**Background**

A builder of end-of-line systems for insulation-board plants delivers about 40 palletizing cells a year. Loose stacks of foam boards arrive on a conveyor and have to be set on pallets that stand round the machine. The firm needs its own palletizing robot with a layer gripper.

**Goals**

- Carry 250 kg at the tool flange, gripper included, at a reach of 3,150 mm from the turning axis. A stack weighs up to 45 kg.
- Take stacks 1,000 or 1,200 mm wide, 2,500 mm long and up to 600 mm high. Their ends may overhang the support by 150 mm at most. Loss of air must not drop a stack.
- Set stacks down 150 mm above the floor at 2.3 m from the turning axis, and 2.0 m above it at 2.0 m.
- Main axes 95°/s; tool turn 240°/s. Swing ±180°, tool turn ±300°.
- A gripper lowered onto an obstacle must yield by at least 40 mm and stop the robot.
- 2 million grips.

**Constraints**

- Floor space 1.4 m square, between conveyors.
- The arm must weigh under 2 t and lift off by fork truck, with tines of up to 200 × 80 mm.
- Tool flange ISO 9409-1-160-6-M10; 400 V three-phase; air at 6 bar.
- Indoors, 5 to 40 °C, foam dust and splashes: IP54.
- Fenced cell, stop category 1; brakes can be released by hand with the drives dead.
- Production cost up to €75,000 without the control cabinet; tooling must pay at 40 a year.
- The firm has turning, milling up to 1.7 m corner to corner, sheet-metal work, welding, printing and painting. It buys castings, forgings, extrusions, mouldings, gears, springs and electronics.

**Design reasoning**

## What the stack and the pallet ask for

The gripper may weigh 200 kg, which leaves 50 kg for a stack. With a stack on its support, the flange is 921 mm above the boards' underside.

For a stack at 2.0 m height and 2.0 m out, the wrist pivot is 3,168 mm above the floor. An arm standing on the floor, with its shoulder at 815 mm, would have to span 2,759 mm from shoulder to wrist. Its linkage gives 2,590. A 1,500 mm pedestal cuts the need to 1,674.

## An arm that keeps its lifting motors at the shoulder

| Choice | Alternative | Why it loses |
|---|---|---|
| Folding arm | Column with a lifting carriage | 1.85 m of open rail in foam dust; the whole arm is lifted each time |
| Elbow driven by crank and rod | Motor at the elbow | Reducer and motor parts of about 84 kg at 1.28 m add 1,050 N·m to axis 2 |
| Two levelling parallelograms | Motor at the wrist pivot | It would hold 250 × 9.81 × 0.26 = 640 N·m all the time, and costs a drive |
| Clamp with blades under the stack | Vacuum | It lifts only the top board of a loose stack |

The arms are 1,280 and 1,350 mm long. At the widest elbow angle, 160°, they span 2,590 mm. The shoulder's offset of 300 and the wrist's of 260 bring the reach to 3,150.

## What each axis must hold

| Axis | Need | Drive, rated / peak |
|---|---|---|
| 1 swing | about 5,100 kg·m²; peak torque reaches 95°/s in 0.7 s | 30 N·m × 185 × 0.85 = 4,700 / 12,000 N·m |
| 2 lower arm | 8,700 N·m estimated; 4,600 with the balancer | 30 × 201 × 0.85 = 5,100 / 12,700 |
| 3 upper arm | 4,600 N·m estimated | 5,100 / 12,700 |
| 4 tool turn | about 145 kg·m²; rated torque reaches 240°/s in 0.6 s | 11.5 × 100 × 0.85 = 978, taken as 970 / 2,450 |

Without a balancer axis 2 would exceed its rated torque. Three nested springs, 69 N/mm together, pull with 20 kN at 85° on a lever of 247 mm and give back 4.9 kN·m there. The most that is left to the motor is 4,600 N·m, near 55°, where the springs pull less. The brake holds 64 × 201 = 12,900 N·m.

The motors turn at 3,180 rpm on axes 2 and 3 and at 4,000 rpm on axis 4. The reducers' own bearings carry the joints. Those of the shoulder are rated for 11 kN·m of tilt and 44 for a moment, against an estimated 8.3 and, in a brake stop, 28 without the support bearing between lower arm and crank. The tilt on reducers 1 and 4 is still to be worked out.

At full reach the drive rod's lever shrinks to 124 mm, so peak torque puts 12,700 / 0.124 = 102 kN into it. Its eyes then see a mean of 65 MPa. Brake and reducer friction together hold 15,000 N·m, so a brake stop can bring 15,000 / 0.124 = 121 kN, and 78 MPa in the eyes; the peaks at their bores aren't worked out yet. As this rod alone holds up the upper arm, its bearings need a static rating of at least 1.5 × 121 = 182 kN. Bearings of 50 × 90 mm have about 108, so the rod has 50 × 110 mm, for which 224 kN is usual; that is still to be checked with the supplier.

Axis 1 twists the lower arm, which is therefore a closed box up to its fork; about 120 MPa is estimated there, still to be tested.

## Ending a full turn, and other crashes

A fixed stop would take its own width out of ±180°. A 60 mm pin that the frame tips from side to side leaves the whole turn free. It absorbs an estimated 9.5 kJ by bending, against the 7 kJ that the arm brings. That is with the drive off: pushing on with its peak of 12,000 N·m, it would use up the 2.5 kJ to spare within 12° of swing, so how soon it must cut out has to be calculated. Six polyurethane dampers end the travel of axes 2 and 3. Pin and dampers are renewed after a hit.

## Holding loose boards

Each jaw is 2,300 mm long, with 16 upright bars. A 63 mm cylinder closes it with π/4 × (63² − 20²) × 0.6 = 1,680 N. At a friction of 0.3 the two jaws hold 1,010 N, against a stack's 440 N. Blades 2,240 mm long also slide 20 mm under each long edge, and check valves hold the jaws if air fails. A rocker and two couplers keep the jaws centred.

The jaws hang on upright guide rods and can lift by 48 mm. A hit under a jaw's far end acts 1,275 mm from the rods' middle, while the bushes are 283 mm apart. Plain bushes would lock at a friction of 283 / (2 × 1,275) = 0.11, so these are ball bushes. Two switches on each carrier report the lift.

## Forty a year: patterns yes, dies no

| Pieces | Material | Process | What it asks of the shape |
|---|---|---|---|
| Base, frame, arms, crank, link, wrist, rods, covers | ductile iron | sand cast, milled | 1.2° draft, 3 mm stock on machined faces |
| Pedestal | S235 | cut plate, sawn tube, welded | top plate: milled seats, tapped and reamed holes |
| Gripper frame, carriers, jaws | S235 | laser-cut, sawn, welded | rail pads milled after welding |
| Linkage pins, tool flange, motor shafts | 42CrMo4 | turned; shafts and main pivot pins ground | shoulders for the bearings |
| Motor shields, housings, caps | aluminium | bar and extrusion, machined | one section along each housing |
| Balancer springs | spring steel | coiled, shot-peened | ground ends |
| Contact bars | aluminium tube | sawn, anodised | three screws each |
| Gaskets | foam | laser-cut | flat |

The upper arm is 1,956 mm long, more than the shop can mill, so it is two castings joined 480 mm ahead of the elbow. Axes 2 and 3 use the same type of reducer, motor and cover, which serves the cost aim.

The main bought parts are reducers, frameless motor parts, brakes, resolvers, bearings, rails, cylinders, valves, sensors and the rotary union.

## Getting cables through two turning axes

Ten lines rise through a liner of 90 mm bore in axis 1. They twist over 850 mm between two clamps: 180° / 0.85 m = 212° per metre, within the 360° of torsion cable. Four lines go on inside the arms to the wrist. At ±300° hoses would wind up, so a rotary union with a slip ring passes air, 24 V and field bus. Hoses and leads loop from the gripper's frame to its carriers.

## Putting it together and keeping it running

1. Weld and anchor the pedestal.
2. Join frame, reducer 1, base and floor plate; bolt them on and fit motor 1.
3. Set lower arm and crank between the frame's cheeks; push the reducers in from outside, then fit covers and motors.
4. Hang the upper arm, drive rod, wrist, upper levelling rod, link, lower levelling rod and balancer.
5. Draw in the harness, close the covers, fill the gearboxes and set the zeros with a two-pin gauge.
6. Build the gripper and hang it on the hub plate with four screws from above.

Half shims under the pivot pins' flanges slide out sideways to reset the bearings. The balancer is exchanged whole. Four buttons under a guard release the brakes while a fifth is held, from a supply of their own.

## Check against the brief

| Target | Verdict |
|---|---|
| 250 kg at 3,150 mm | reach met: 300 + 2,590 + 260 mm; load to be confirmed with weighed parts, as 4,600 of 5,100 N·m on axes 2 and 3 is an estimate, and by testing the lower arm |
| 45 kg stack | to be weighed: 200 + 45 = 245 kg estimated, before the gripper's worst joints are thickened |
| Widths; height 600 | met: jaws open to 1,270; 673 clear |
| Overhang 150 | met: 130, if the stack lies within 20 mm of the middle; the buyer must say whether the conveyor ensures that |
| No drop without air | to be tested |
| Low pallet at 2.3 m | met: about 2.6 m |
| 2.0 m high at 2.0 m | met: span 1,674 of 2,590 mm |
| Speeds and ranges | ranges met: ±180° and ±300°; the supplier must confirm 3,180 and 4,000 rpm for the motors |
| Yield 40 mm and stop | lift met under the jaws: 48; stopping to be tested. Between them nothing yields: an obstacle over 673 mm high there needs a yielding mount, which isn't in the model yet |
| 2 million grips | not yet met: welds estimated at 80 MPa, while fillet welds across the pull last 2 million cycles at 36 to 80, depending on the joint. The worst joints need thicker walls and welds before release, with all that they add beyond the 5 kg to spare saved elsewhere in the gripper, and are then to be tested. Which joints these are, how thick they get and where the weight comes off has still to be worked out, and the model has none of it. The life of reducers, bearings and springs also needs a calculation |
| Floor 1.4 m square | met on the floor: 1,250 mm; 1.5 m up, the sockets on the connector box reach 743 mm behind the axis, 43 outside the square before plugs: the box must shrink, or the buyer allow it |
| Arm under 2 t; tines | met: 1,650 kg estimated; pockets 210 × 90 inside |
| Flange, 400 V, 6 bar | met: 160 mm circle, six M10; 400 V motors; cylinders sized at 6 bar |
| IP54, 5 to 40 °C | to be tested |
| Category 1 stop | to be tested with the cabinet |
| Hand release of brakes | to be tested |
| €75,000 | not costed, nor is the patterns' payback at 40 a year; both are due before release. Served by sand castings, cut plate, shared drives and passive levelling |

Trade-offs I accept:

- The gripper uses 200 of the 250 kg, so any addition to it comes off the stack.
- The jaws yield upward only.
- Axis 4 has software limits alone.
- The controller must keep the long jaws off the shoulder.
- In a brake stop the upper levelling rod's bearings see an estimated 30 kN, half their static rating.

design.py (build123d, millimetres) builds the pieces and their assembly, and ends with product, the parts list, where each made piece names the folder of its shop programs. Part 1 of 6:

FILE: design.py
"""Four-axis palletizing robot on a pedestal, with a clamp gripper for stacks of foam boards."""

import math
from bisect import bisect
from collections import defaultdict, namedtuple
from functools import cache
from itertools import accumulate

from build123d import *


# ---------------------------------------------------------------- axes and links
# The arm's links lie in their own XY plane, with Z along the pivots toward the levelling rods.
PEDESTAL_H = 1500
SHOULDER = (300, 814.5)  # axis 2, out from axis 1 and up from the base's face
LOWER_L, UPPER_L = 1280, 1350
TOOL = (260, -247)  # the tool flange from the wrist pivot
LEAN = 14  # axis 2 as drawn; the upper arm is level
TAIL = (-460, -35)  # the drive rod's pin from the elbow, and the crank's from the shoulder
LOW_LINK, HIGH_LINK = (-435, 135), (330, 240)  # the levelling rods' pins from their pivots
LOW_ROD_Z, HIGH_ROD_Z, BALANCER_Z = 358, 175, -310
BALANCER_LEVER, BALANCER_PIN = 250, (1100, -20)  # above the shoulder; on the lower arm
RANGES = {1: (-180, 180), 2: (-42, 85), 3: (-20, 120), 4: (-300, 300)}
BETWEEN_ARMS, OVERRUN = (20, 160), 0.5  # the stops stand this far beyond each range
CRANK_L, TAIL_ANGLE = math.hypot(*TAIL), math.degrees(math.atan(TAIL[1] / TAIL[0]))
# At full reach the drive rod has a lever of 124: 36 kN to hold 250 kg, 102 kN at the drive's peak, and 121 kN in a brake stop.

# ---------------------------------------------------------------- shop standards
DRAFT = math.tan(math.radians(1.2))
PITCH = {3: 0.5, 4: 0.7, 5: 0.8, 6: 1, 8: 1.25, 10: 1.5, 12: 1.75, 16: 2, 20: 2.5, 24: 3}
CLEAR = {3: 3.4, 4: 4.5, 5: 5.5, 6: 6.6, 8: 9, 10: 11, 12: 13.5, 16: 17.5, 20: 22, 24: 26}
CAP_HEAD = {3: (5.5, 2.5), 4: (7, 3), 5: (8.5, 4), 6: (10, 5), 8: (13, 6), 10: (16, 8), 12: (18, 10), 16: (24, 14), 20: (30, 17)}  # ISO 4762: head, key
STOCK = 3  # on the machined faces of castings
LEAD = 0.8  # lead-in chamfer of seats, spigots and shaft ends
EDGE_BREAK = 0.3  # on cut edges that a hand meets; it is drawn where a fitter dresses it
PLAY = 0.04  # off a spigot's diameter, in an H7 seat
WIDE_PLAY = 0.15  # off a spigot over 100, whose seat is milled round
PRESS = 0.02  # the interference of a bearing ring or keyed gear; each sits against a shoulder, with retaining compound
FLIP = Rot(180, 0, 0)
UP, DOWN = (Align.CENTER, Align.CENTER, Align.MIN), (Align.CENTER, Align.CENTER, Align.MAX)

Holes = namedtuple("Holes", "kind d depth at")  # kind: drill, ream, tap, tap through or tap fine; each runs down -Z of its place
Seat = namedtuple("Seat", "d depth at fit", defaults=(False,))  # a round recess with a flat floor; fit: bored H7, with a lead-in
Bearing = namedtuple("Bearing", "bore outside width")


def circle_of(count, diameter, start=0.0, at=Location()):
    return [at * Rot(0, 0, start + 360 * k / count) * Pos(diameter / 2, 0, 0) for k in range(count)]


def facing(origin, way, x=None):
    """A place whose Z points that way."""
    return Location(Plane(origin, x_dir=x, z_dir=way))


def both_sides(x, y, z):
    """The two faces of a link at a pivot, Z outward."""
    return [Pos(x, y, z), Pos(x, y, -z) * FLIP]


def swung(x, y, angle):
    return tuple(Vector(x, y).rotate(Axis.Z, angle))[:2]


def on_flank(x, y, angle, z, foot):
    """A place at height z on a drafted flank that faces that angle, and passes through x, y at its foot."""
    out = Vector(*swung(1, 0, angle))
    return facing(Vector(x, y, z) - out * abs(z - foot) * DRAFT, out + Vector(0, 0, math.copysign(DRAFT, z - foot)))


def spigot_for(seat):
    return seat - (WIDE_PLAY if seat > 100 else PLAY)


def sunk(places, depth):
    return [p * Pos(0, 0, -depth) for p in places]


# ---------------------------------------------------------------- pedestal
TOP_W, TOP_T, TOP_HOLE = 950, 50, 480
TOP_SEAT = (160, 1)  # a milled seat for each of the base's feet
FOOT_W, FOOT_T, FOOT_HOLE, ANCHOR_AT, ANCHOR_D = 1250, 25, 520, (560, 280), 26
POST_W, POST_WALL, POST_AT = 160, 10, 380
PANEL_T, PANEL_AT = 8, 432
GUSSET_W, GUSSET_H, GUSSET_T = 150, 300, 15
POST_L = PEDESTAL_H + TOP_SEAT[1] - TOP_T - FOOT_T

# ---------------------------------------------------------------- base
BASE_R, BASE_H, BASE_WALL, FEET_H = 425, 100, 15, 13
BOX_BACK, BOX_FRONT, BOX_HALF, BOX_H = -711, -400, 350, 205
NECK_R, NECK_H, NECK_FLANGE, NECK_BORE, NECK_STEP = 182, 230, 38, 130, (194, 162)
BASE_BOLT_CIRCLE, BASE_BOLT_SEAT, BASE_BOLT_ANGLES = 750, 97, (37.5, 52.5)
BASE_PLAN = [(0, 0, BASE_R), (BOX_BACK + 30, BOX_HALF - 30, 30), (BOX_BACK + 30, 30 - BOX_HALF, 30)]
BASE_BOLTS = [Rot(0, 0, 90 * k + a) * Pos(BASE_BOLT_CIRCLE / 2, 0, 0) for k in range(4) for a in BASE_BOLT_ANGLES]
BASE_DOWELS = circle_of(2, BASE_BOLT_CIRCLE, 45)
BASE_RIBS = (0, 45, 90, 135, 225, 270, 315)
LID_X, LID_SIZE, LID_T, LID_RIM = (BOX_BACK + BOX_FRONT) / 2, (270, 560), 4, 32
GASKET_T, GASKET_FITTED, SPACER_RING = 6, 4, (6.4, 10)  # closed-cell foam; the screws clamp on steel rings in it
LID_SCREWS = [(x * (LID_SIZE[0] / 2 - 14), y * (LID_SIZE[1] / 2 - 14)) for x in (-1, 1) for y in (-1, -1 / 3, 1 / 3, 1)]
PLATE_X, PLATE_Z, PLATE_SIZE, PLATE_T, PLATE_RIM = BOX_BACK + 6, 105, (440, 140), 4, 26  # the connector plate
PLATE_SCREWS = [(x * (PLATE_SIZE[0] / 2 - 12), y * (PLATE_SIZE[1] / 2 - 12)) for x in (-1, 0, 1) for y in (-1, 1)]
PLATE_AT = facing((PLATE_X, 0, PLATE_Z), (-1, 0, 0), (0, -1, 0))
FLOOR_T, FLOOR_RIM = 3, 7  # the plate that closes the base; it and its screws lie above the feet's faces
FLOOR_SCREWS = [*((BOX_BACK + FLOOR_RIM, y) for y in (-250, 0, 250)), *((x, side * y) for x, y in ((-560, 357), (-280, 389)) for side in (-1, 1)), *(swung(BASE_R - FLOOR_RIM, 0, 45 * k) for k in range(-2, 3))]
# Axis 1 twists the harness inside the base, over the 850 between two clamps: 212 degrees a metre, of the 360 that its cables are made for
CLAMP_SIZE, CLAMP_BORE, CLAMP_SPLIT, CLAMP_SCREWS, CLAMP_STRAP, CLAMP_NUT = (93, 121, 30), 70, 1, 94, 3, (12, 8)  # DIN 3015-1, size 7; its weld plate and cover plate are straps
LOW_CLAMP, BUSH_D, BUSH_T, BUSH_GRIP = (-490, -35), 72, 8, 0.5  # three bushes lie in a clamp; each hole of a bush is this much smaller than its cable
CLAMP_FOOT_R, CLAMP_FOOT_T, CLAMP_FOOT_SCREWS = 84, 6, ((105, -40), (105, 40))
LINER_D, LINER_BORE, LINER_NECK, LINER_COLLAR, LINER_SEAT, LINER_MOUTH = 106, 90, 96, (120, 5), 15, 185
EARTH_X, EARTH_LID, EARTH_FLOOR, EARTH_BASE, EARTH_TOP = 65, (-70, 225), (-620, 250), (-650, 305), (-440, 440)  # earth screws, on bare metal
# Axis 1's stop is a pin that a lug of the frame tips from side to side, so that a whole turn is free. In a crash it bends at 12.8 kN m, and takes
# 9.5 kJ before it could pass under the lug; the loaded arm brings 7 at full reach and speed. It is then renewed
STOP_R, STOP_ANGLE, STOP_SEAT, STOP_PAD, STOP_BOSS = 346, 162, 112, (76, 162), (56, 80)  # boss: depth, and reach to the box's wall
STOP_BLOCK, STOP_SLOT, STOP_SCREWS, STOP_PIVOT = (90, 170, 90), (60.4, 100), (48, 136), (25, 32)  # pivot: diameter, height
STOP_D, STOP_SPAN, STOP_LUG, STOP_LUG_FOOT = 60, (-22, 238), (54, 40, 90), 320  # lug: across, and along at its foot and its root
STOP_AT = Rot(0, 0, STOP_ANGLE) * Pos(STOP_R, 0, STOP_SEAT)
# Each axis has a reamed hole on either side of its joint. In the pose drawn the two lie in line or side by side, and a gauge with two pins sets the zero
GAUGE_D, GAUGE_DEPTH, GAUGE_ANGLE = 8, 16, 12
SOCKETS = {"power": (0, 63, 1.5), "signal": (120, 25, 1.5), "release": (168, 16, 1.5), "tool": (-80, 25, 1.5), "air": (-140, 20.955, 1.814)}  # place along the plate, thread; air: G1/2

# ---------------------------------------------------------------- reducers and motors, insides
# output: diameter, pilot, screws, their circle; case: diameter, pilot, screws, their circle; heights from the output's face
Reducer = namedtuple("Reducer", "output spigot out_count out_screw out_circle case pilot case_count case_screw case_circle flange height hollow ratio")
WAIST = Reducer(430, 160, 12, 16, 260, 600, 480, 24, 12, 560, (50, 170), 180, 110, 185)
SHOULDER_GEAR = Reducer(290, 100, 12, 16, 230, 370, 328, 16, 12, 350, (120, 145), 125, 0, 201)  # tilt: 11 kN m, 44 for a moment; alone it would see 8.3, and 28 in a brake stop
WRIST_GEAR = Reducer(170, 80, 6, 10, 125, 250, 208, 12, 8, 230, (60, 90), 98, 40, 100)
SPIGOT_H = 8
Plug = namedtuple("Plug", "size neck ring pitch long amps")
Motor = namedtuple("Motor", "flange body corner circle screw pilot stator air stack front rear seal end key brake_key brake brake_h tie sink cap draw plug")
MAIN = Motor(180, 164, 28, 215, 12, 100, 150, 112, 110, Bearing(35, 72, 17), Bearing(25, 52, 15), 52, 24, (8, 7), (6, 6), 124, 56, 8, 9, 20, 8, Plug(40, 25, 40, 1.5, 95, 70))
SMALL = Motor(140, 130, 26, 165, 10, 80, 115, 72, 90, Bearing(25, 52, 15), Bearing(17, 40, 12), 40, 19, (6, 6), (4, 4), 90, 36, 6, 17, 24, 6, Plug(23, 20, 24, 1, 64, 30))
SHIELD_T, PILOT_H, REGISTER_H, WINDING_H, SHAFT_END, KEY_L, BULKHEAD_T, CAP_CHAMFER, BRAKE_SCREW = 28, 10, 4, 12, 45, 32, 22, 4, 6
WINDING_GAPS, LEAD_ROOM, SOCKET_UP = (7, 5), 13, 20  # before and behind the end turns; behind the brake, where the resolver reaches on into the cap; from the cap
STATOR_SEAT, STATOR_RELIEF = 100, 2  # the seat is as deep as the boring bar reaches; the rest of the bore is this much wider
# At their rated torques the air gaps carry 14 kPa in the main motors and 16 in the small one, which a shut motor bears for long.
RESOLVER_D, RESOLVER_H, RESOLVER_BORE, GEAR_WEB = 52, 20, 10, 11
CORD, GROOVE, GROOVE_DROP, CENTRE_HOLE, GLUE_GAP = 3, (3, 7), 4.8, 2.5, 0.06
Wave = namedtuple("Wave", "outside bore sheet high newtons")  # the washer behind the rear bearing, at its working height: half of its free one
WAVES = {MAIN: Wave(51.6, 43.5, 0.6, 2.4, 100), SMALL: Wave(39.6, 33.2, 0.5, 1.9, 70)}
MOTOR_1 = (-125, -156)  # on reducer 1, from axis 1
MOTOR_1_SEAT, MOTOR_1_PAD = WAIST.height + 6, 26  # the stop pin passes under the pad's corner
HOSE_WAY, HOSE_BORE, TUBE_SPAN, TUBE_COLLAR, TUBE_SLOT, TUBE_SEAL = 35, 28, (-15, 135), (39, 103), (6, 5), (47, 7)  # the wrist's centre tube, from the output's face
TUBE_SEAT = HOSE_WAY + 0.04  # pressed into the wrist, and tight against oil
UNION_D, UNION_L, UNION_FLANGE, UNION_CIRCLE, GEAR_WAY = 56, 68, (76, 4), 66, 32
MOTOR_4 = 86  # off axis 4, to the side away from the horn

# ---------------------------------------------------------------- turning frame: X out, Y up from the base's face
FRAME_SEAT, FLOOR_UNDER, FLOOR_TOP = NECK_H + WAIST.flange[1], 420, 450
HUB_Z, CHEEK_IN, CHEEK_R, CHEEK_WALL, HORN_IN = 160, 170, 230, 40, 250
CHEEK_Z = HUB_Z + SHOULDER_GEAR.flange[0]
FRAME_ROD_PIN = (SHOULDER[0] + LOW_LINK[0], SHOULDER[1] + LOW_LINK[1])
FRAME_BALANCER_PIN = (SHOULDER[0], SHOULDER[1] + BALANCER_LEVER)
FLOOR_ENDS = [(-345, 440, 20), (385, 460, 40)]
NEAR_CHEEK = [*FLOOR_ENDS, (*SHOULDER, CHEEK_R), (*FRAME_ROD_PIN, 48), (-210, 540, -80)]
FAR_CHEEK = [*FLOOR_ENDS, (*SHOULDER, CHEEK_R), *[(FRAME_BALANCER_PIN[0] + x, FRAME_BALANCER_PIN[1] + 20, 32) for x in (24, -24)], (*SHOULDER, CHEEK_R), (-40, 560, -100)]
HORN_WINDOW = [(-45, 660, 28), (15, 660, 28), (15, 850, 28), (-65, 850, 28)]
CHEEK_POCKET = [(72, 471, 22), (372, 471, 22), (395, 550, 22), (122, 566, 22)]
HORN_RELIEF = [(20, 474, 22), (110, 474, 22)]
GEAR_POCKETS = [[(x, 628, 22), (430, 612, 20), (*SHOULDER, CHEEK_R - 26), *top] for x, top in ((94, [(94, 978, 22)]), (112, []))]
STUD_WALL, WAIST_DISC, FRAME_HOLE, TOOLING_D = 52, 586, 140, 6.6
# At full speed and load axis 2 brings 2.2 kJ and axis 3 1.8. A damper takes that, and the arm's weight, before any metal meets: within 7 degrees
# beyond the range of axis 2, and 2.5 to 4.5 beyond those of axis 3. Axis 2's peak torque presses it with 92 kN. After a hit it is renewed
DAMPER_R, DAMPER_Z, DAMPER_BLOCK, DAMPER_D, DAMPER_H, DAMPER_STUD = 185, 122, 52, 70, 50, (10, 16)
FLOOR_DAMPER, CRANK_DAMPER_Z, STRETCH_R, FOLD_PAD = (-105, -78), -79, 180, (235, 315, 34)
FLOOR_BOSS, FLOOR_BOSS_UNDER = [(*FLOOR_DAMPER, 42), (-195, -145, 70)], 416  # under the floor's damper, out to the reducer's seat
DIP_DAMPER, DIP_BLOCK = (15, -260, -134), 60  # the seat of the damper that ends the upper arm's dip, from the shoulder, and the thickness of its block
CHEEK_SPOT, CHEEK_SPOT_Z, HORN_PLUG = (25, 3), 246, (150, 975)
COVER_D, COVER_T, COVER_H, COVER_BOSS, COVER_SPIGOT, COVER_REGISTER, COVER_TOP = 380, 17, 55, 290, 300, 6, 15
COVER_STEP, COVER_PAD = 28, (186, 22)  # the lower rod passes over the round boss, beside the motor's square pad
COVER_DOWEL, COVER_PLAY = 10, 1  # a round and a diamond dowel, whose holes are reamed in one set-up with the motor's pilot, centre the pinion in the reducer; the spigot only leads onto them
PLUG_THREAD, OIL_PLUGS = 12, circle_of(2, 224, 90, Pos(0, 0, COVER_STEP))  # to fill and to drain
POCKET_SECTION, POCKET_WALL, POCKET_SPAN, POCKET_Y = (220, 100), 5, (-540, 300), 415
POCKET_RIB, SLING_HOLE = (560, 78, 10), (-50, 42, 30)  # the arched rib on a pocket: length, height, thickness; its hole: place, diameter
EAR_SIZE, EAR_T, EAR_LAND, EAR_X, EAR_SCREWS, EAR_PAD = (80, 300), 25, 22, (-260, 260), ((-19, 238), (19, 238)), 428

# ---------------------------------------------------------------- arms; rows are (x, y0, y1, z0, z1, fullness)
ARM_WALL = 13
LOWER_ROWS = [(0, -198, 60, -92, 144, 5), (150, -204, 42, -98, 146, 5), (300, -200, 22, -106, 136, 5), (500, -180, 18, -118, 122, 5),
              (800, -131, 42, -122, 122, 5), (1000, -110, 66, -136, 136, 6), (1130, -98, 84, -150, 150, 7), (LOWER_L, -80, 80, -150, 150, 7)]
LOWER_THROATS = [(60, -150, 15, -42, 100, 4), (200, -186, 16, -70, 118, 5)], [(880, -106, 14, -98, 98, 4), (970, -82, -8, -102, 102, 4), (1040, -70, -16, -104, 104, 4), (1090, -66, -20, -104, 104, 4)]
DRUM_R, DRUM_Z, FORK_GAP, ARCH_X, DRUM_RELIEF = 215, (-105, 152), (-42, 112), 115, 52
RING_R, RING_FROM = 108, 18  # behind, the far ring is cut back for the crank's spine
EAR_R, EAR_IN, EAR_Z, ELBOW_GAP, CROTCH_R = 92, 105, 155, 240, 60
CROTCH_WALL, CABLE_THROAT = 28, (-43, 17, 21)  # the wall that closes the box; its oval hole: place, half sizes
# The box is closed up to the fork, as axis 1 twists it with 7.2 kN m. The upper arm's tail and belly swing into two troughs with floors
TROUGH_HALF, TROUGH_R, TROUGH_FLOOR = 88, 28, 16
TAIL_TROUGH = [(815, 130, 120), (1100, 32, 44), (1100, 220, 30)]
BELLY_TROUGH = [(800, -177, 40), (1100, -190, 40), (1100, -106, 40)]
NOSE_Z, NOSE_R, NOSE_BOSS, CABLE_SLOT = 100, 76, (68, 46), 64
SPLIT_X, SPLIT_Y, SPLIT_T, SPLIT_PLATE, SPLIT_SCREWS = 480, 91, 22, (94, 100), (77, 84)  # the upper arm is two castings, as no table takes its 1,960
HOUSING_ROWS = [(TAIL[0], -88, 18, -55, 55, 4), (-350, -76, 50, -57, 57, 4), (-200, -68, 112, -70, 70, 4), (-80, -66, 178, -90, 90, 4),
                (50, -44, 216, -94, 94, 4), (200, 10, 222, -94, 94, 3.5), (350, 14, 200, -89, 89, 3), (SPLIT_X - 8, 2, 182, -85, 85, 3)]
BEAM_ROWS = [(SPLIT_X + 8, 2, 182, -85, 85, 3), (700, -18, 152, -80, 80, 3), (1000, -48, 100, -76, 76, 3), (1200, -60, 64, -84, 84, 3.5), (UPPER_L, -64, 64, -92, 92, 4)]
UPPER_WALL, SIDE_WINDOW = 11, [(115, 138, 30), (185, 146, 30)]
CLEVIS_R, CLEVIS_IN, CLEVIS_Z, CLEVIS_BORE, TAIL_R = 56, 33, 62, 60, 70
TAIL_SLOT = [(*TAIL, 76), (TAIL[0], -170, 76), (-256, -98, 48)]
CRANK_Z, CRANK_PARTING, CRANK_HUB_R, CRANK_RECESS = (-HUB_Z, -112), -136, 152, 94
CRANK_PLAN = [(0, 0, CRANK_HUB_R), (330, -240, -130), (620, -105, 40), (620, 35, 40), (CRANK_L, 36, 84)]
SPINE_Z, SPINE_FLANK, SPINE_R = (-118, -42), 32, 12  # two deep ribs carry the rod's pull from the fork to the hub
CRANK_SPINE = [(130, 8, SPINE_R), (CRANK_L, 8, SPINE_R), (CRANK_L, 97, SPINE_R), *[(*swung(r, -SPINE_R, SPINE_FLANK), SPINE_R) for r in (222, 130)]]
SPINE_POCKET = [(150, 42, 14), (375, 50, 22), (375, 56, 22), (232, 64, 22)]
FOLDED, STRETCHED = BETWEEN_ARMS[0] - OVERRUN + TAIL_ANGLE, BETWEEN_ARMS[1] + OVERRUN + TAIL_ANGLE  # the crank from the lower arm, on its dampers
RAISED, DIPPED = (180 + TAIL_ANGLE - a for a in (RANGES[3][0] - OVERRUN, RANGES[3][1] + OVERRUN))  # and from the frame
HEEL_SIZE, TOE_Z = (DAMPER_D + 6, 60), (-158, -112)  # the crank's heel meets the floor's damper, and its toe the one for the dip
TOE_FACE = DIP_DAMPER[0] + DAMPER_H
TOE_PLAN = [(TOE_FACE + 10, -288, 10), (118, -276, 22), (148, -120, 40), (TOE_FACE + 10, 0, 10)]  # as it stands there
CRANK_FORK = [(CRANK_L, 0, CLEVIS_R + 6), (CRANK_L + 26, 86, 28), (CRANK_L - 26, 86, 28)]
WEIGHT_SCREWS = [(610, 30), (610, -35), (610, -100)]
WEIGHT_PLAN = [(585, -135, 28), (780, -205, 28), (770, -60, 28), (720, 10, 28), (575, 62, 28)]
WEIGHT_T = 80  # steel plate, as iron this thick can't be cast sound
LINK_PLAN = [(0, -12, 112), (*HIGH_LINK, 46), (110, 520, -300), (-255, 185, 50), (*LOW_LINK, 44), (-255, -175, -170)]
LINK_PARTING, LINK_STEPS, LINK_HUB, LINK_HUB_R = 222, [(-275, 308, 280), (125, 280, 256)], (178, 290), 74  # steps: x, from, to
LINK_WINDOW = [(-95, 158, 21), (-45, 158, 21)]
LINK_RIB, HORN_RIB = [(141, 6, 12), (300, 175, 12)], [(195, -10, 12), (275, 125, 12)]
WRIST_FLOOR = (TOOL[1] + 22 + WRIST_GEAR.flange[1], -88)
WRIST_ROWS = [(106, -132, -94, -136, 134, 6), (150, -141, -83, -166, 141, 8), (260, -141, -83, -182, 143, 8), (330, -141, -83, -176, 136, 8), (380, -141, -84, -124, 92, 7), (404, -136, -92, -44, 40, 5)]
WRIST_BACK = -177
WRIST_NEAR = [(0, 0, 84), (140, -100, 28), (290, -100, 28), (*HIGH_LINK, 48), (102, 96, -45)]
WRIST_FAR = [(0, 0, 84), (125, -104, 26), (150, -104, 22)]
TOOL_FLANGE_D, TOOL_FLANGE_T, TOOL_CIRCLE, TOOL_PILOT, TOOL_RECESS = 200, 22, 160, 100, 6  # ISO 9409-1-160-6-M10

# ---------------------------------------------------------------- pivots
TAPER = Bearing(55, 100, 22.75)  # 30211
TAPER_CONE, TAPER_CUP, TAPER_ROLLERS, TAPER_ANGLES, TAPER_APEX, TAPER_MIDDLE = 21, 18, 20, (14.93, 13.15), -154.25, 170.34
TAPER_DEPTH, TAPER_LAND, PIVOT_D, PIVOT_FLANGE, PIVOT_CIRCLE, PIVOT_SEAL = 36, 88, 70, (115, 11), 94, 10
DISC_T, DISC_ROOM = 7, (90, 5)  # the dished disc behind a cup keeps the grease in; the cage wants 4 of its room
NOSE_DEPTH = TAPER_DEPTH + DISC_T - 1
SHIM_T, SHIM_GAP = 1, 12  # two half shims under a pin's flange set the preload; they slide out when two jacking screws in their gaps lift the pin
GREASE_WAY, NIPPLE_THREAD = (8.5, 5), 6  # along a pin from its inner end, and across to a nipple on its flange's rim
LINK_DEPTH, KM_NUT = 50, (75, 22, 2)  # KMD 11, locked from its face: outside, height, pitch
ROD_BEARING, ROLLER_BEARING, SUPPORT_BEARING = Bearing(30, 62, 25), Bearing(50, 90, 28), Bearing(100, 150, 50)  # BS2-2206-2RS, BS2-2210-2RS, 24020-2RS
DRIVE_BEARING = Bearing(50, 110, 45)  # BS2-2310-2RS: 224 kN static, where 1.5 times the load of a brake stop asks for 182
# With the arm raised the upper rod carries 30 kN in a brake stop, half of its bearings' static rating.
SUPPORT_Z, JOURNAL_D = -49, SUPPORT_BEARING.bore + PRESS
SUPPORT_PLAY, SUPPORT_FLOAT = 0.1, 2  # its outer ring floats in the lower arm, so the two reducers alone place the shoulder
Eye = namedtuple("Eye", "r half bearing clip groove")  # the circlip's or snap ring's thickness; groove's diameter and width
ROD_EYE, BIG_EYE = Eye(42, 19, ROD_BEARING, 2, (65, 2.15)), Eye(68, 30, DRIVE_BEARING, 2.4, (114, 2.55))
BALANCER_EYE = Eye(58, 25, ROLLER_BEARING, 3, (93.5, 3.15))  # steel, and close to the shoulder's cover
Stud = namedtuple("Stud", "name spigot spigot_l collar collar_l bearing screw screw_l land washer cap")  # land: the diameter that bears on the inner ring, of collar and washer alike
ROD_STUD = Stud("Rod", 25, 18, 44, 9.5, ROD_BEARING, 12, 85, 36, 8, (78, 3))  # the washer's cap covers the bearing
BALANCER_STUD = Stud("Balancer", 45, 25, 64, -BALANCER_Z - CHEEK_Z - ROLLER_BEARING.width / 2, ROLLER_BEARING, 20, 110, 58, 12, None)
LAND_L, SEAT_SHORT = 2.5, 0.5  # a seat ends this far inside its ring, so the washer clamps the ring at any width
ROD_STAND = ROD_STUD.collar_l + ROD_BEARING.width / 2
LEVEL_ROD_ROWS = [(25, -28, 28, -13, 13, 3), (70, -25, 25, -15, 15, 2.5), (150, -20, 20, -20, 20, 2), (300, -20, 20, -20, 20, 2)]
DRIVE_ROD_ROWS = [(40, -36, 36, -16, 16, 4), (90, -36, 36, -19, 19, 4), (200, -36, 36, -28, 28, 4), (350, -36, 36, -28, 28, 4)]
CLEVIS_FLANGE, CLEVIS_NOSE = (75, 8), 10

# ---------------------------------------------------------------- balancer
CAN_D, CAN_WALL, CAN_SPAN, CAN_HEAD_T, HEAD_WEB, CAN_FOOT_T, CAN_RIM = 230, 5, (72, 700), 30, 12, 26, 8  # honed cylinder tube
EYE_NECK_W, DRAWBAR_D, PISTON_D, PISTON_T, PISTON_UNDER = 56, 40, 219, 26, 146
BAND, SEAT_STEP = (217, 15), 6  # the piston's guide band; each spring has a step of its own on piston and foot
Coil = namedtuple("Coil", "outer wire active free hand seat")
# 69 N/mm together: 2 kN upright; 20 kN and 650 MPa, curvature counted, at 85 degrees. 4 mm lie between neighbours.
OUTER_COIL, MIDDLE_COIL, INNER_COIL = COILS = Coil(214, 20, 8, 585, "right", 0), Coil(166, 17, 10, 545, "left", SEAT_STEP), Coil(124, 13, 14, 530, "right", 2 * SEAT_STEP)
SPRINGS = ("Outer spring", "Middle spring", "Inner spring")
AIR_WAYS, BREATHER_AT = (4, 16, 68), 38  # through the piston: count, diameter, circle; 16 l/s pass them at 0.005 bar
EYE_STUD, EYE_WASHER, DRAWBAR_FLATS = (20, 60), (21.4, 39, 3.4), (36, 24, 12)  # flats: across, long, from the end. Drawn up to 80 kN, the stud sees 15 MPa of the pull's swing
COIL_L = CAN_SPAN[1] - CAN_FOOT_T - PISTON_UNDER

# ---------------------------------------------------------------- gripper, from the tool flange's face; one half is the other turned by 180
HUB_PLATE_T, HUB_HOLE, HUB_WAIST, HUB_RECESS = 15, 80, (115, 125), 5  # the hub plate stays on the flange; the gripper hangs on it by four screws from above
HUB_POST, HUB_SCREW, HUB_DOWEL, GIRDER_TOP = (45, 40), (162, 192), (143, 173), -HUB_PLATE_T - 1
DECK, DECK_T, DECK_WINDOW, GIRDER_H, GIRDER_T = (890, 1000), 6, (224, 280), 67, 4
LONG_GIRDERS, CROSS_GIRDERS, LATTICE = (-434, -130, 130, 434), (-488, -160, 160, 488), (72, 42, 50)  # lattice: a window's width and height, pitch
GROMMET_HOLE, GROMMET_BORE, GROMMET_Z = 32, 25, -50
DECK_UNDER = GIRDER_TOP - GIRDER_H - DECK_T
CARRIER_X, ARM_AT, ROD_AT = -125, 285, 456
RAIL_SPAN, RAIL_PITCH, RAIL_W, RAIL_H, RAIL_STACK, BLOCKS_Y, BLOCK_SCREWS = (-490, 150), 60, 20, 17.5, 30, (-390, -150), (32, 36)
RAIL_PAD, BLOCK_PAD = (30, 6, 4), (45, 5, 3)  # strips under the rails and carriages: width, thickness, and what is left when they are milled after welding
ARM_TOP = DECK_UNDER - RAIL_PAD[2] - RAIL_STACK - BLOCK_PAD[2]
ARM_SECTION, ARM_END, TUBE_WALL = (60, 80), -100, 3
LEG_W, LEG_IN, LEG_FOOT, LEG_CAP_T, KNEE = 70, -725, -830, 3, (150, 3)
KNEE_PITCH, KNEE_ARC, KNEE_TOE, KNEE_RELIEF = 50, 160, 4, 8  # a knee has two plates, on the tubes' corners, where the side walls back them
TIES_Z, TIE_W = (-510, -710), 40
SPACER_D, SPACER_WALL = 20, 3  # in the legs, round the wings' bolts
YOKE_Y, YOKE_SECTION, YOKE_WALL = -600, (80, 45), 4
RAM_X, RAM_BORE, RAM_STROKE, RAM_OUT, RAM_BODY, RAM_W, RAM_SCREWS, RAM_NOSE, RAM_CAP = -55, 63, 300, 250, 421, 75, 56.5, 37, 40.5  # ISO 15552
RAM_Z, RAM_Y = ARM_TOP - ARM_SECTION[1] / 2, YOKE_Y + RAM_NOSE + RAM_OUT
BRACKET_W, BRACKET_T, BRACKET_REACH, BRACKET_GUSSET = 90, 12, 85, (130, 105, 6)
COUPLING, COUPLING_BOSS, COUPLING_SCREWS = (56, 8), (36, 18), 42  # between the piston rod and the yoke
# A rocker and two couplers keep the jaws centred on axis 4
ROCKER_R, ROCKER_T, ROCKER_Z, ROCKER_PIN, COUPLER_L, COUPLER_T, COUPLER_PIN = 200, 15, RAM_Z - 59, (16, 16, 12, 18), 490, 15, (10, 16, 8, 13)  # ISO 7379: shoulder, its length, thread, its length
HANGER, HANGER_T, HANGER_POST, LUG_W, LUG_L, LUG_X = 360, 8, (30, 60), 25, 60, -175
WING_SPAN, WING_T, WING_FLANGE, WING_BOLTS, RIBS_Z, RIB = (-765, -445), 3, 52, (-468, -742), (-453, -554, -656, -757), (60, 14, 4)
# A jaw lifts on ball bushes: a hit under its end would lock plain ones at a friction of 0.11, and these have 0.005
SLEEVE_D, SLEEVE_WALL, SLEEVE_PROUD, GUIDE_ROD_D, BALL_BUSH = 42.4, 4, 1.5, 25, (35, 40)  # KH2540
GUIDE_Y, LIFT = LEG_IN + WING_T + SLEEVE_D / 2, 48
HOLDER, HOLDER_SCREWS, CLAMP_PLATE = (60, 40), 18, (60, 40, 6)
HOLDERS_Z = (WING_SPAN[1] + SLEEVE_PROUD + HOLDER[1] / 2, WING_SPAN[0] - SLEEVE_PROUD - LIFT - HOLDER[1] / 2)
JAW_L, JAW_SPAN, JAW_OUT, JAW_T, JAW_RAIL_H, JAW_WALL = 2300, (-920, -315), -640, 30, 50, 2
JAW_IN = JAW_OUT + JAW_T
STILE_W, MID_Z, MID_W = 60, -620, 16
BAR_D, BAR_WALL, BAR_TOP, PLUG_HEAD = 25, 1.5, -290, 3
BARS_X = sorted(s * x for x in (53, 202, 331, 503, 676, 793, 960, 1135) for s in (-1, 1))
BAR_SCREWS_Z = (JAW_SPAN[0] + JAW_RAIL_H / 2, MID_Z, JAW_SPAN[1] - JAW_RAIL_H / 2)
STILES_X = (CARRIER_X - ROD_AT, CARRIER_X + ROD_AT)
BLADE_L, BLADE_SPAN, BLADE_T, BLADE_GAP, BLADE_STROKE, BLADE_TAB = 2240, (-668, -590), 2, 1, 25, (110, 52)
BLADE_LAND, BLADE_BEVEL = 0.6, 15
CLIPS_X, CLIP_W, CLIP_T, CLIP_H, CLIP_REACH, CLIP_SCREWS_Z = (-1045, -730, -155, 395, 730, 1045), 40, 4, 56, 42, (-906, -884)
PUSHERS_X, PUSHER_W, PUSHER_L, PUSHER_NOSE, PUSHER_SCREWS = (-635, 635), 47, 69, 7, 32.5  # ISO 21287, bore 32
SENSOR_X, SENSOR_D, SENSOR_L, SENSOR_GAP = 385, 18, 112, 4
VALVE_AT, VALVE_SIZE, VALVE_SCREWS = (-285, 0), (110, 200, 70), (90, 180)
SWITCH_SIZE, SLOT_AT = (5, 5, 20), 17  # a cylinder's switches lie in two slots
STACK_WIDTHS = {"near": 1000, "far": 1200}  # the jaws move together, so each clamp cylinder signals one of the two widths
PHOTOCELL_AT, PHOTOCELL_SPAN = (-285, 130), (-22, 48)  # it looks down through the deck at the stack

# ---------------------------------------------------------------- boards
BOARD_SIZE, BOARD_T, BOARD_HOLES, BOARD_STAND, BOARDS_Y = (100, 140), 1.6, (88, 128), 15, (-130, 130)
BUTTONS_X, BUTTONS_Y, BUTTON_HOLE = 78, (-60, -20, 20, 60, -150), 16  # the last is held with the other hand, to enable the four
GUARD_SPAN, GUARD_W, GUARD_T, GUARD_HOLE, GUARD_SCREWS = (-175, 100), 40, 8, 26, (-105, 86)
BATTERY_X, BATTERY_SCREWS = -76, (-64, 64)
BOARD_PLUGS = {"link": (-38, 20), "battery": (-38, -40), "supply": (-36, 18), "brakes": (-36, -25), "release": (-36, 45), "button 5": (22, 60),
               **{f"resolver {k + 1}": (38, 42 - 28 * k) for k in range(4)}, **{f"button {k + 1}": (38, 42 - 28 * k) for k in range(4)}}
POWER_D, RESOLVER_LEAD_D, TEE_H, LOOP_TOP, MOTOR_SHEATH = 12, 7, 34, 15, "#e0661a plastic"
# where each cable lies in the bushes of axis 1, and its diameter: eight on a circle, and two in the middle
LANE_CIRCLE, LANE_MIDDLE = 46, 5.5
LANES = {**{lane: (*swung(LANE_CIRCLE / 2, 0, 45 * k), d) for k, (lane, d) in enumerate((
             ("air", 13), ((3, 0), POWER_D), ((3, 1), RESOLVER_LEAD_D), ("tool", 9), ((1, 0), POWER_D), ((1, 1), RESOLVER_LEAD_D), ((2, 0), POWER_D), ((4, 0), POWER_D)))},
         (2, 1): (0, -LANE_MIDDLE, RESOLVER_LEAD_D), (4, 1): (0, LANE_MIDDLE, RESOLVER_LEAD_D)}


# ================================================================ shapes that many pieces use
def outline(corners, z=0.0, grow=0.0):
    """Lines and arcs, anticlockwise round circles (x, y, r); r is negative at a hollow corner."""
    rings = [(Vector(x, y, z), r + grow) for x, y, r in corners]
    if len(rings) == 1:
        return Wire.make_circle(rings[0][1], Plane(rings[0][0]))
    pairs = list(zip(rings, rings[1:] + rings[:1]))
    normals = [math.atan2((b - a).Y, (b - a).X) - math.acos((ra - rb) / (b - a).length) for (a, ra), (b, rb) in pairs]
    arcs = []
    for k, (centre, r) in enumerate(rings):
        turn = (normals[k] - normals[k - 1]) % math.tau - math.tau * (r < 0)
        arcs.append([centre + Vector(math.cos(t), math.sin(t)) * r for t in (normals[k - 1] + turn * f for f in (0, 0.5, 1))])
    return Wire([e for arc, ahead in zip(arcs, arcs[1:] + arcs[:1]) for e in (Edge.make_three_point_arc(*arc), Edge.make_line(arc[2], ahead[0]))])


def oblong(x0, x1, y0, y1, r):
    return [(x0 + r, y0 + r, r), (x1 - r, y0 + r, r), (x1 - r, y1 - r, r), (x0 + r, y1 - r, r)]


def centred(w, h, r):
    return oblong(-w / 2, w / 2, -h / 2, h / 2, r)


def slab(corners, z0, z1, edge=0, grow=0.0, draft=DRAFT):
    """The outline from z0 to z1, drafted toward z1, where its edge is rounded."""
    solid = Solid.make_loft([outline(corners, z0, grow), outline(corners, z1, grow - abs(z1 - z0) * draft)], ruled=True)
    return solid.fillet(edge, solid.edges().filter_by_position(Axis.Z, z1 - 0.01, z1 + 0.01)) if edge else solid


def prism(corners, z0, z1, edge=0, grow=0.0):
    """The outline without draft, as a core forms it."""
    solid = Solid.extrude(Face(outline(corners, z0, grow)), (0, 0, z1 - z0))
    return solid.fillet(edge, solid.edges().filter_by(Plane.XY)) if edge else solid


def boss(x, y, r, z0, z1, foot=0):
    """A drafted round boss from z0 to z1; with a foot it blends into the face at z0."""
    way = math.copysign(1, z1 - z0)
    with BuildPart() as part:
        with BuildSketch(Plane.XZ):
            with BuildLine():
                if foot:
                    RadiusArc((r + foot, z0 - 0.2 * way), (r, z0 + foot * way), 1.2 * foot * way)
                    Polyline((r + foot, z0 - 0.2 * way), (r + foot, z0 - 2 * way), (0, z0 - 2 * way), (0, z1), (r - (abs(z1 - z0) - foot) * DRAFT, z1), (r, z0 + foot * way))
                else:
                    Polyline((0, z0), (r, z0), (r - abs(z1 - z0) * DRAFT, z1), (0, z1), close=True)
            make_face()
        revolve(axis=Axis.Z)
    return Pos(x, y) * part.part


def section(x, y0, y1, z0, z1, n, slope):
    """The outline across X at x. n: 2 an ellipse, 6 nearly square. Both halves lean in from the parting at z = 0 by slope."""
    y, half, edges = (y0 + y1) / 2, (y1 - y0) / 2, []
    for high in (z1, z0):
        lean = min(slope * abs(high), 0.6 * half)
        turns = [k * math.pi / 400 for k in range(401)]
        rise = [abs(math.sin(t)) ** (2 / n) if 0 < k < 400 else 0 for k, t in enumerate(turns)]
        fine = [Vector(x, y + (half - lean * r) * math.copysign(abs(math.cos(t)) ** (2 / n), math.cos(t)), high * r) for t, r in zip(turns, rise)]
        run = [0, *accumulate((b - a).length for a, b in zip(fine, fine[1:]))]
        spots = [(bisect(run, s := run[-1] * k / 16) - 1, s) for k in range(1, 16)]
        points = [fine[0], *(fine[i] + (fine[i + 1] - fine[i]) * ((s - run[i]) / (run[i + 1] - run[i])) for i, s in spots), fine[-1]]
        ways = [Vector(0, -lean, way * high).normalized() * (run[-1] / 16) for way in (1, -1)]
        edges.append(Edge.make_spline(points, ways, parameters=list(range(17)), scale=False))
    return Wire(edges)


def even(rows, count):
    """Rows at even steps, on curves that pass through the given ones and never overshoot them."""
    steps = [math.hypot(b[0] - a[0], max(abs(v - u) for u, v in zip(a[1:5], b[1:5]))) for a, b in zip(rows, rows[1:])]
    rates = [[(v - u) / h for u, v in zip(a, b)] for a, b, h in zip(rows, rows[1:], steps)]
    slopes = [rates[0], *([2 * p * q / (p + q) if p * q > 0 else 0 for p, q in zip(a, b)] for a, b in zip(rates, rates[1:])), rates[-1]]
    out = []
    for i in range(count):
        s, k = i * sum(steps) / (count - 1), 0
        while k < len(steps) - 1 and s > steps[k]:
            s, k = s - steps[k], k + 1
        t, h = s / steps[k], steps[k]
        out.append([(1 + 2 * t) * (1 - t) ** 2 * a + t * (1 - t) ** 2 * h * p + t * t * (3 - 2 * t) * b + t * t * (t - 1) * h * q for a, b, p, q in zip(rows[k], rows[k + 1], slopes[k], slopes[k + 1])])
    return out


def body(rows, count=16):
    """A smooth, drafted solid along X through its rows."""
    return Solid.make_loft([section(*row, 1.5 * DRAFT) for row in even(rows, count)])


def inside(rows, wall):
    return [(x, y0 + wall, y1 - wall, z0 + wall, z1 - wall, n) for x, y0, y1, z0, z1, n in rows]


def turned(profile):
    """A solid of revolution about Z from its (radius, z) corners."""
    with BuildPart() as part:
        with BuildSketch(Plane.XZ):
            Polygon(*profile, align=None)
        revolve(axis=Axis.Z)
    return part.part


def stepped(z, *steps, bore=False):
    """The line of a shaft or bore that starts at z and runs through (diameter, to z) steps; every proud corner has a lead-in."""
    line, way = [], 1 if bore else -1
    for k, (d, to) in enumerate(steps):
        before, after = (steps[j][0] if 0 <= j < len(steps) else d + 10 * way for j in (k - 1, k + 1))
        first, last = (min(LEAD, (other - d) * way / 4) for other in (before, after))
        line += [(d / 2 + way * first, z), (d / 2, z + first)] if first > 0.2 else [(d / 2, z)]
        line += [(d / 2, to - last), (d / 2 + way * last, to)] if last > 0.2 else [(d / 2, to)]
        z = to
    return line


def lathe_piece(outer, inner=None):
    return turned(outer + (inner or [(0, outer[0][1]), (0, outer[-1][1])])[::-1])


def hole_shape(kind, d, depth):
    """A tapped hole is plain at its major diameter; a blind one ends in its core hole and the drill's point."""
    line = [(0, 0.5), (d / 2, 0.5), (d / 2, -depth)]
    if kind == "tap":
        core, end = (d - PITCH[d]) / 2, depth + 3 * PITCH[d]
        return turned([*line, (core, -depth), (core, -end), (0, -end - 0.36 * core)])
    return turned([*line, (0, -depth - 0.3 * d * (kind == "drill blind"))])


def machine(*features):
    """Cuts holes and seats into the piece that is being built."""
    for f in features:
        if isinstance(f, Holes):
            tool = hole_shape(f.kind, f.d, f.depth)
        else:
            mouth = [(f.d / 2 + LEAD, 0.5), (f.d / 2 + LEAD, 0), (f.d / 2, -LEAD)] if f.fit else [(f.d / 2, 0.5)]
            tool = turned([(0, 0.5), *mouth, (f.d / 2, -f.depth), (0, -f.depth)])
        with Locations(*f.at):
            add(tool, mode=Mode.SUBTRACT)


def tube(w, h, wall, length, holes=()):
    """Sawn rectangular tube along X, w along Y and h along Z."""
    with BuildPart() as part:
        with BuildSketch(Plane.YZ):
            RectangleRounded(w, h, 2 * wall)
            RectangleRounded(w - 2 * wall, h - 2 * wall, wall, mode=Mode.SUBTRACT)
        extrude(amount=length / 2, both=True)
        machine(*holes)
    return part.part


def sheet(shape, thickness, holes=(), dressed=False):
    """A flat cut piece that lies on z = 0."""
    with BuildPart() as part:
        extrude(shape, amount=thickness)
        if dressed:
            chamfer(part.faces().filter_by(Plane.XY).edges(), EDGE_BREAK)
        machine(*holes)
    return part.part


def ring(bore, outside, z0, z1):
    return turned([(bore / 2, z0), (outside / 2, z0), (outside / 2, z1), (bore / 2, z1)])


def cored(casting, core, features=()):
    """A casting less its core, with its seats and holes."""
    with BuildPart() as part:
        add(casting)
        if core:
            add(core, mode=Mode.SUBTRACT)
        machine(*features)
    return part.part


# ================================================================ castings; stock is what the pattern has on faces that are machined
def stud_seat(stud, at):
    return [Seat(stud.spigot, stud.spigot_l + 1, [at], True), Holes("tap through", stud.screw, STUD_WALL - stud.spigot_l, sunk([at], stud.spigot_l + 1))]


def tooling_holes(depth, *spots):
    """The machine's table holds the casting by these"""
    return Holes("drill", TOOLING_D, depth, [Pos(x, y, z) * (FLIP if z < 0 else Location()) for x, y, z in spots])


def bore_core(x, y, d, z):
    """Cores a pair of bores, with stock to machine."""
    return prism([(x, y, d / 2 - STOCK)], -z - 30, z + 30)


def ear_seats(x):
    """The two ears of a fork take a flanged pivot pin each."""
    faces = both_sides(x, 0, EAR_Z)
    return [Seat(PIVOT_D, EAR_Z - EAR_IN + 1, faces, True), Holes("tap", 10, 22, [p for face in faces for p in circle_of(4, PIVOT_CIRCLE, 45, face)])]


def output_seat(gear, face):
    """Pilot, screw holes and dowel for a shoulder reducer's output."""
    return [Seat(gear.spigot, SPIGOT_H + 2, [face], True), Holes("tap", gear.out_screw, 28, circle_of(gear.out_count, gear.out_circle, 15, face)), Holes("ream", 12, 20, circle_of(1, gear.out_circle, 0, face))]


@cache
def base_casting(stock=0):
    with BuildPart() as base:
        add(slab(BASE_PLAN, FEET_H, BASE_H, 14))
        add(slab(oblong(BOX_BACK + 3, BOX_FRONT, 3 - BOX_HALF, BOX_HALF - 3, 27), FEET_H, BOX_H, 12))
        with BuildSketch(Plane.XZ) as neck:
            Polygon((0, 50), (BASE_R - 85, 50), (BASE_R - 85, BASE_H - 1), (NECK_STEP[0] + 1, BASE_H + 29), NECK_STEP, (NECK_R, NECK_STEP[1] + 8),
                    (NECK_R - (NECK_H + stock - NECK_STEP[1] - 8) * DRAFT, NECK_H + stock), (0, NECK_H + stock), align=None)
            fillet(neck.vertices().filter_by_position(Axis.Y, BASE_H + 28, BASE_H + 30), 25)
            fillet(neck.vertices().filter_by_position(Axis.Y, NECK_STEP[1] - 1, NECK_STEP[1] + 9), 8)
        revolve(axis=Axis.Z)
        with Locations(STOP_AT):
            add(slab(centred(*STOP_PAD, 12), BASE_H - STOP_SEAT - 2, stock))
        with PolarLocations(0, 4):
            add(slab(BASE_FOOT, FEET_H, -stock))
    return base.part

@cache
def base_core():
    with BuildPart() as core:
        add(slab(BASE_PLAN, -45, BASE_H - BASE_WALL, 8, 1 - BASE_WALL))
        add(slab(oblong(BOX_BACK + 22, BOX_FRONT - 18, 22 - BOX_HALF, BOX_HALF - 22, 12), 20, BOX_H - BASE_WALL, 8))
        add(turned([(0, 50), (BASE_R - 100, 50), (BASE_R - 100, BASE_H - BASE_WALL - 2), (NECK_R - 12, BASE_H + 12), (NECK_R - 24, BASE_H + 26), (NECK_R - 26, NECK_H - NECK_FLANGE - 12),
                    (NECK_R - 34, NECK_H - NECK_FLANGE - 3), (NECK_BORE / 2, NECK_H - NECK_FLANGE - 3), (NECK_BORE / 2 - 1, NECK_H + 40), (0, NECK_H + 40)]))
        with PolarLocations(0, 4):
            add(prism(BASE_FOOT, -6, BASE_H, grow=3), mode=Mode.SUBTRACT)
        with Locations(*[Rot(0, 0, a) for a in BASE_RIBS]):
            add(prism(oblong(NECK_R - 20, BASE_R, -6, 6, 5), FEET_H, BASE_H + 50), mode=Mode.SUBTRACT)
        with Locations(STOP_AT):
            add(prism(oblong(-STOP_PAD[0] / 2, STOP_BOSS[1], -STOP_PAD[1] / 2, STOP_PAD[1] / 2, 12), -STOP_BOSS[0], 0, 6), mode=Mode.SUBTRACT)
        with Locations(BASE_GAUGE):
            add(prism([(0, 0, 14)], -GAUGE_DEPTH - 10, 0, 4), mode=Mode.SUBTRACT)
        add(prism(oblong(LID_X - LID_SIZE[0] / 2, LID_X + LID_SIZE[0] / 2, -LID_SIZE[1] / 2, LID_SIZE[1] / 2, LID_RIM + 12), BOX_H - 30, BOX_H + 40, grow=-LID_RIM))
        with Locations(PLATE_AT):
            add(prism(oblong(-PLATE_SIZE[0] / 2, PLATE_SIZE[0] / 2, -PLATE_SIZE[1] / 2, PLATE_SIZE[1] / 2, PLATE_RIM + 10), -30, 1, grow=-PLATE_RIM))
            add(prism(oblong(-PLATE_SIZE[0] / 2, PLATE_SIZE[0] / 2, -PLATE_SIZE[1] / 2, PLATE_SIZE[1] / 2, 8), 0, 40, grow=3))
    return core.part


BASE_FOOT = [(*tuple(p.position)[:2], 24) for p in BASE_BOLTS[:2]]
BASE_GAUGE = Rot(0, 0, STOP_ANGLE - 180) * Pos(STOP_R, 0, BASE_H)
STOP_HOLES = [Pos(x * STOP_SCREWS[0] / 2, y * STOP_SCREWS[1] / 2) for x in (-1, 1) for y in (-1, 1)]
NECK_SCREWS = circle_of(WAIST.out_count, WAIST.out_circle, 15, Pos(0, 0, NECK_H))
BASE_FEATURES = [
    Seat(WAIST.spigot, SPIGOT_H + 2, [Pos(0, 0, NECK_H)], True),
    Holes("drill", CLEAR[16], NECK_FLANGE + 6, NECK_SCREWS),
    Holes("ream", 16, 22, circle_of(1, WAIST.out_circle, 0, Pos(0, 0, NECK_H))),
    Seat(25, 6, [p * FLIP for p in sunk(NECK_SCREWS, NECK_FLANGE + 6)]),
    Seat(48, BASE_H + 3 - BASE_BOLT_SEAT, [Pos(0, 0, BASE_H + 3) * p for p in BASE_BOLTS]),
    Holes("drill", 25, BASE_BOLT_SEAT + 4, [Pos(0, 0, BASE_BOLT_SEAT) * p for p in BASE_BOLTS]),
    Holes("ream", 20, 26, [p * FLIP for p in BASE_DOWELS]),
    Holes("tap through", 6, BASE_WALL + 4, [Pos(LID_X + x, y, BOX_H) for x, y in LID_SCREWS]),
    Holes("tap through", 6, 21, [PLATE_AT * Pos(x, y) for x, y in PLATE_SCREWS]),
    Holes("tap", 6, 12, [Pos(x, y, FEET_H) * FLIP for x, y in FLOOR_SCREWS]),
    Holes("tap", 16, 34, [STOP_AT * p for p in STOP_HOLES]),
    Holes("tap through", 8, BASE_WALL + 4, [Pos(*EARTH_BASE, BOX_H)]),
    Holes("ream", GAUGE_D, GAUGE_DEPTH, [BASE_GAUGE]),
]


@cache
def make_base():
    return cored(base_casting(), base_core(), BASE_FEATURES)


FRAME_UNDER = facing((0, FRAME_SEAT, 0), (0, -1, 0), (1, 0, 0))
PAD_W, PAD_R = EAR_SIZE[0] + 4, 20
FRAME_PADS = [facing((x, EAR_PAD, side * EAR_SCREWS[0][1]), (0, -1, 0), (side, 0, 0)) for x in EAR_X for side in (1, -1)]
LUG_FOOT = FRAME_UNDER * Rot(0, 0, 180 - STOP_ANGLE) * Pos(STOP_R, 0, FRAME_SEAT - STOP_LUG_FOOT)
DIP_SEAT = facing(Vector(*SHOULDER) + Vector(DIP_DAMPER), (1, 0, 0))
WAIST_SCREW_ANGLES = [a for a in (7.5 + 15 * k for k in range(WAIST.case_count)) if not 200 < a < 265]  # motor 1 stands in the gap


def stop_lug():
    across, foot, root = STOP_LUG
    with BuildPart() as lug:
        for z, along in ((0, foot), (STOP_LUG_FOOT - FLOOR_UNDER - 8, root)):
            with BuildSketch(Plane.XY.offset(z)):
                RectangleRounded(across, along, 8)
        loft()
    return LUG_FOOT * lug.part


def lug_core():
    with BuildPart() as core:
        add(prism(oblong(222, 400, STOP_LUG_FOOT - 15, FLOOR_UNDER - 2, 2), 0, 178))
        add(stop_lug(), mode=Mode.SUBTRACT)
        with Locations(FRAME_UNDER):
            add(prism([(0, 0, WAIST_DISC / 2)], -40, STOCK + 5), mode=Mode.SUBTRACT)
    return core.part


@cache
def frame_casting(stock=0):
    with BuildPart() as frame:
        add(slab(NEAR_CHEEK, 0, CHEEK_Z - 4, 12))
        add(slab(FAR_CHEEK, 0, 4 - CHEEK_Z, 12))
        for way in (1, -1):
            add(boss(*SHOULDER, COVER_D / 2 + 6, way * (CHEEK_Z - 20), way * (CHEEK_Z + stock)))
        add(boss(*FRAME_ROD_PIN, 40, CHEEK_Z - 25, LOW_ROD_Z - ROD_STAND + stock))
        add(boss(*FRAME_BALANCER_PIN, 38, 20 - CHEEK_Z, -CHEEK_Z - stock))
        with Locations(FRAME_UNDER):
            add(prism([(0, 0, WAIST_DISC / 2)], -40, stock))
        add(slab(oblong(228, 382, FLOOR_UNDER - 10, FLOOR_TOP, 4), 0, 168))
        add(stop_lug())
    return frame.part


@cache
def frame_core():
    with BuildPart() as core:
        add(prism(oblong(-420, 590, FLOOR_TOP, 1170, 20), -CHEEK_IN, CHEEK_IN, 14))
        add(prism(oblong(-300, 52, FLOOR_TOP, 1100, 20), 100, HORN_IN, 12))
        add(prism(GEAR_POCKETS[0], 100, CHEEK_Z - CHEEK_WALL, 10))
        add(prism(GEAR_POCKETS[1], CHEEK_WALL - CHEEK_Z, -100, 10))
        add(prism([(*FRAME_ROD_PIN, 22)], 200, LOW_ROD_Z - ROD_STAND - STUD_WALL, 6))
        add(prism([(FRAME_BALANCER_PIN[0], FRAME_BALANCER_PIN[1] + 20, 76)], STUD_WALL - CHEEK_Z, -100, 8))
        add(prism([(*SHOULDER, SHOULDER_GEAR.pilot / 2 - 3)], -CHEEK_Z - 40, CHEEK_Z + 40))
        add(prism(CHEEK_POCKET, 24 - CHEEK_Z, CHEEK_Z - 24, 10))
        add(prism(HORN_RELIEF, 100, HORN_IN - 2, 10))
        add(prism(HORN_WINDOW, 200, CHEEK_Z + 30))
        with Locations(FRAME_UNDER):
            add(prism([(0, 0, FRAME_HOLE / 2)], -100, 40))
            add(prism([(0, 0, FRAME_HOLE / 4), (MOTOR_1[0], -MOTOR_1[1], FRAME_HOLE / 4)], -100, 40))
            add(prism([(0, 0, WAIST_DISC / 2)], STOCK, 40))
            add(prism([(0, 0, WAIST.pilot / 2 - 12)], -FLOOR_UNDER + FRAME_SEAT - 12, 40, 8))
            add(prism(oblong(MOTOR_1[0] - 98, MOTOR_1[0] + 98, -MOTOR_1[1] - 96, HORN_IN + 0.5, 14), -100, 40))
        add(lug_core())
        for r, z in ((DAMPER_R - DAMPER_D / 2, CHEEK_IN - 2), (SHOULDER_GEAR.pilot / 2 + 4, CHEEK_IN + 45)):  # a rib for axis 2's dampers, stepped under the reducer
            add(prism(oblong(SHOULDER[0] - DAMPER_BLOCK / 2, SHOULDER[0] + DAMPER_BLOCK / 2, FLOOR_TOP - 10, SHOULDER[1] - r, 3), DAMPER_Z - DAMPER_D / 2 - 1, z), mode=Mode.SUBTRACT)
        x, y, z = DIP_SEAT.position
        add(prism(oblong(x - DIP_BLOCK, x, FLOOR_TOP - 10, y + DAMPER_D / 2, 3), -CHEEK_IN - 50, z + DAMPER_D / 2), mode=Mode.SUBTRACT)
        with Locations(FRAME_UNDER):
            add(prism(FLOOR_BOSS, FRAME_SEAT - FLOOR_TOP + 5, FRAME_SEAT - FLOOR_BOSS_UNDER, 4), mode=Mode.SUBTRACT)
    return core.part


CHEEK_FACES = both_sides(*SHOULDER, CHEEK_Z)
DAMPER_SEATS = [*(facing((SHOULDER[0] + way * DAMPER_BLOCK / 2, SHOULDER[1] - DAMPER_R, DAMPER_Z), (way, 0, 0)) for way in (1, -1)), facing((FLOOR_DAMPER[0], FLOOR_TOP, FLOOR_DAMPER[1]), (0, 1, 0)), DIP_SEAT]
CHEEK_SPOTS = [Pos(*SHOULDER) * on_flank(*swung(CHEEK_R, 0, GAUGE_ANGLE), GAUGE_ANGLE, way * CHEEK_SPOT_Z, 0) for way in (1, -1)]
FRAME_FEATURES = [
    Seat(SHOULDER_GEAR.pilot, CHEEK_WALL + 1, CHEEK_FACES, True),
    Holes("tap through", 12, CHEEK_WALL + 4, [p for face in CHEEK_FACES for p in circle_of(SHOULDER_GEAR.case_count, SHOULDER_GEAR.case_circle, 11.25, face)]),
    *stud_seat(ROD_STUD, Pos(*FRAME_ROD_PIN, LOW_ROD_Z - ROD_STAND)),
    *stud_seat(BALANCER_STUD, Pos(*FRAME_BALANCER_PIN, -CHEEK_Z) * FLIP),
    Seat(WAIST.pilot, 12, [FRAME_UNDER], True),
    Holes("tap", 12, 28, [FRAME_UNDER * Rot(0, 0, -a) * Pos(WAIST.case_circle / 2, 0, 0) for a in WAIST_SCREW_ANGLES]),
    Holes("tap through", 16, FLOOR_TOP - EAR_PAD + 10, [pad * Pos(x, 0) for pad in FRAME_PADS for x, _ in EAR_SCREWS]),
    Holes("tap through", DAMPER_STUD[0], DAMPER_BLOCK + 4, DAMPER_SEATS[:1]),
    Holes("tap", DAMPER_STUD[0], DAMPER_STUD[1] + 3, DAMPER_SEATS[2:]),
    Holes("tap through", 8, 20, [facing((x, FLOOR_TOP, z), (0, 1, 0)) for x, z in CLAMP_FOOT_SCREWS]),
    Holes("drill blind", *CHEEK_SPOT, CHEEK_SPOTS),
    Holes("ream", GAUGE_D, GAUGE_DEPTH + 8, [*CHEEK_SPOTS, LUG_FOOT]),
    Holes("tap fine", PLUG_THREAD, CHEEK_WALL, [Pos(*HORN_PLUG, CHEEK_Z - 4)]),
]


@cache
def make_frame():
    with BuildPart() as frame:
        add(cored(frame_casting(), frame_core()))
        with Locations(*FRAME_PADS):  # flats for the fork pockets' ears
            add(prism(oblong(-PAD_W / 2, PAD_W / 2, -EAR_LAND - 2, 70, PAD_R), 0, 15), mode=Mode.SUBTRACT)
        machine(*FRAME_FEATURES)
    return frame.part


@cache
def cover_casting(stock=0):
    with BuildPart() as cover:
        add(boss(0, 0, COVER_D / 2, 0, COVER_T + stock))
        if stock:
            add(boss(0, 0, COVER_D / 2, 0, -stock))
        add(boss(0, 0, COVER_SPIGOT / 2 + stock, 0, -COVER_REGISTER - stock) if stock else lathe_piece(stepped(-COVER_REGISTER, (COVER_SPIGOT - COVER_PLAY, 2))))
        add(turned([(0, 1), (COVER_BOSS / 2, 1), (COVER_BOSS / 2, COVER_T + 5), (COVER_BOSS / 2 - 6, COVER_STEP), (0, COVER_STEP)]))
        add(slab(centred(COVER_PAD[0], *COVER_PAD), COVER_STEP - 1, COVER_H + stock))
    return cover.part
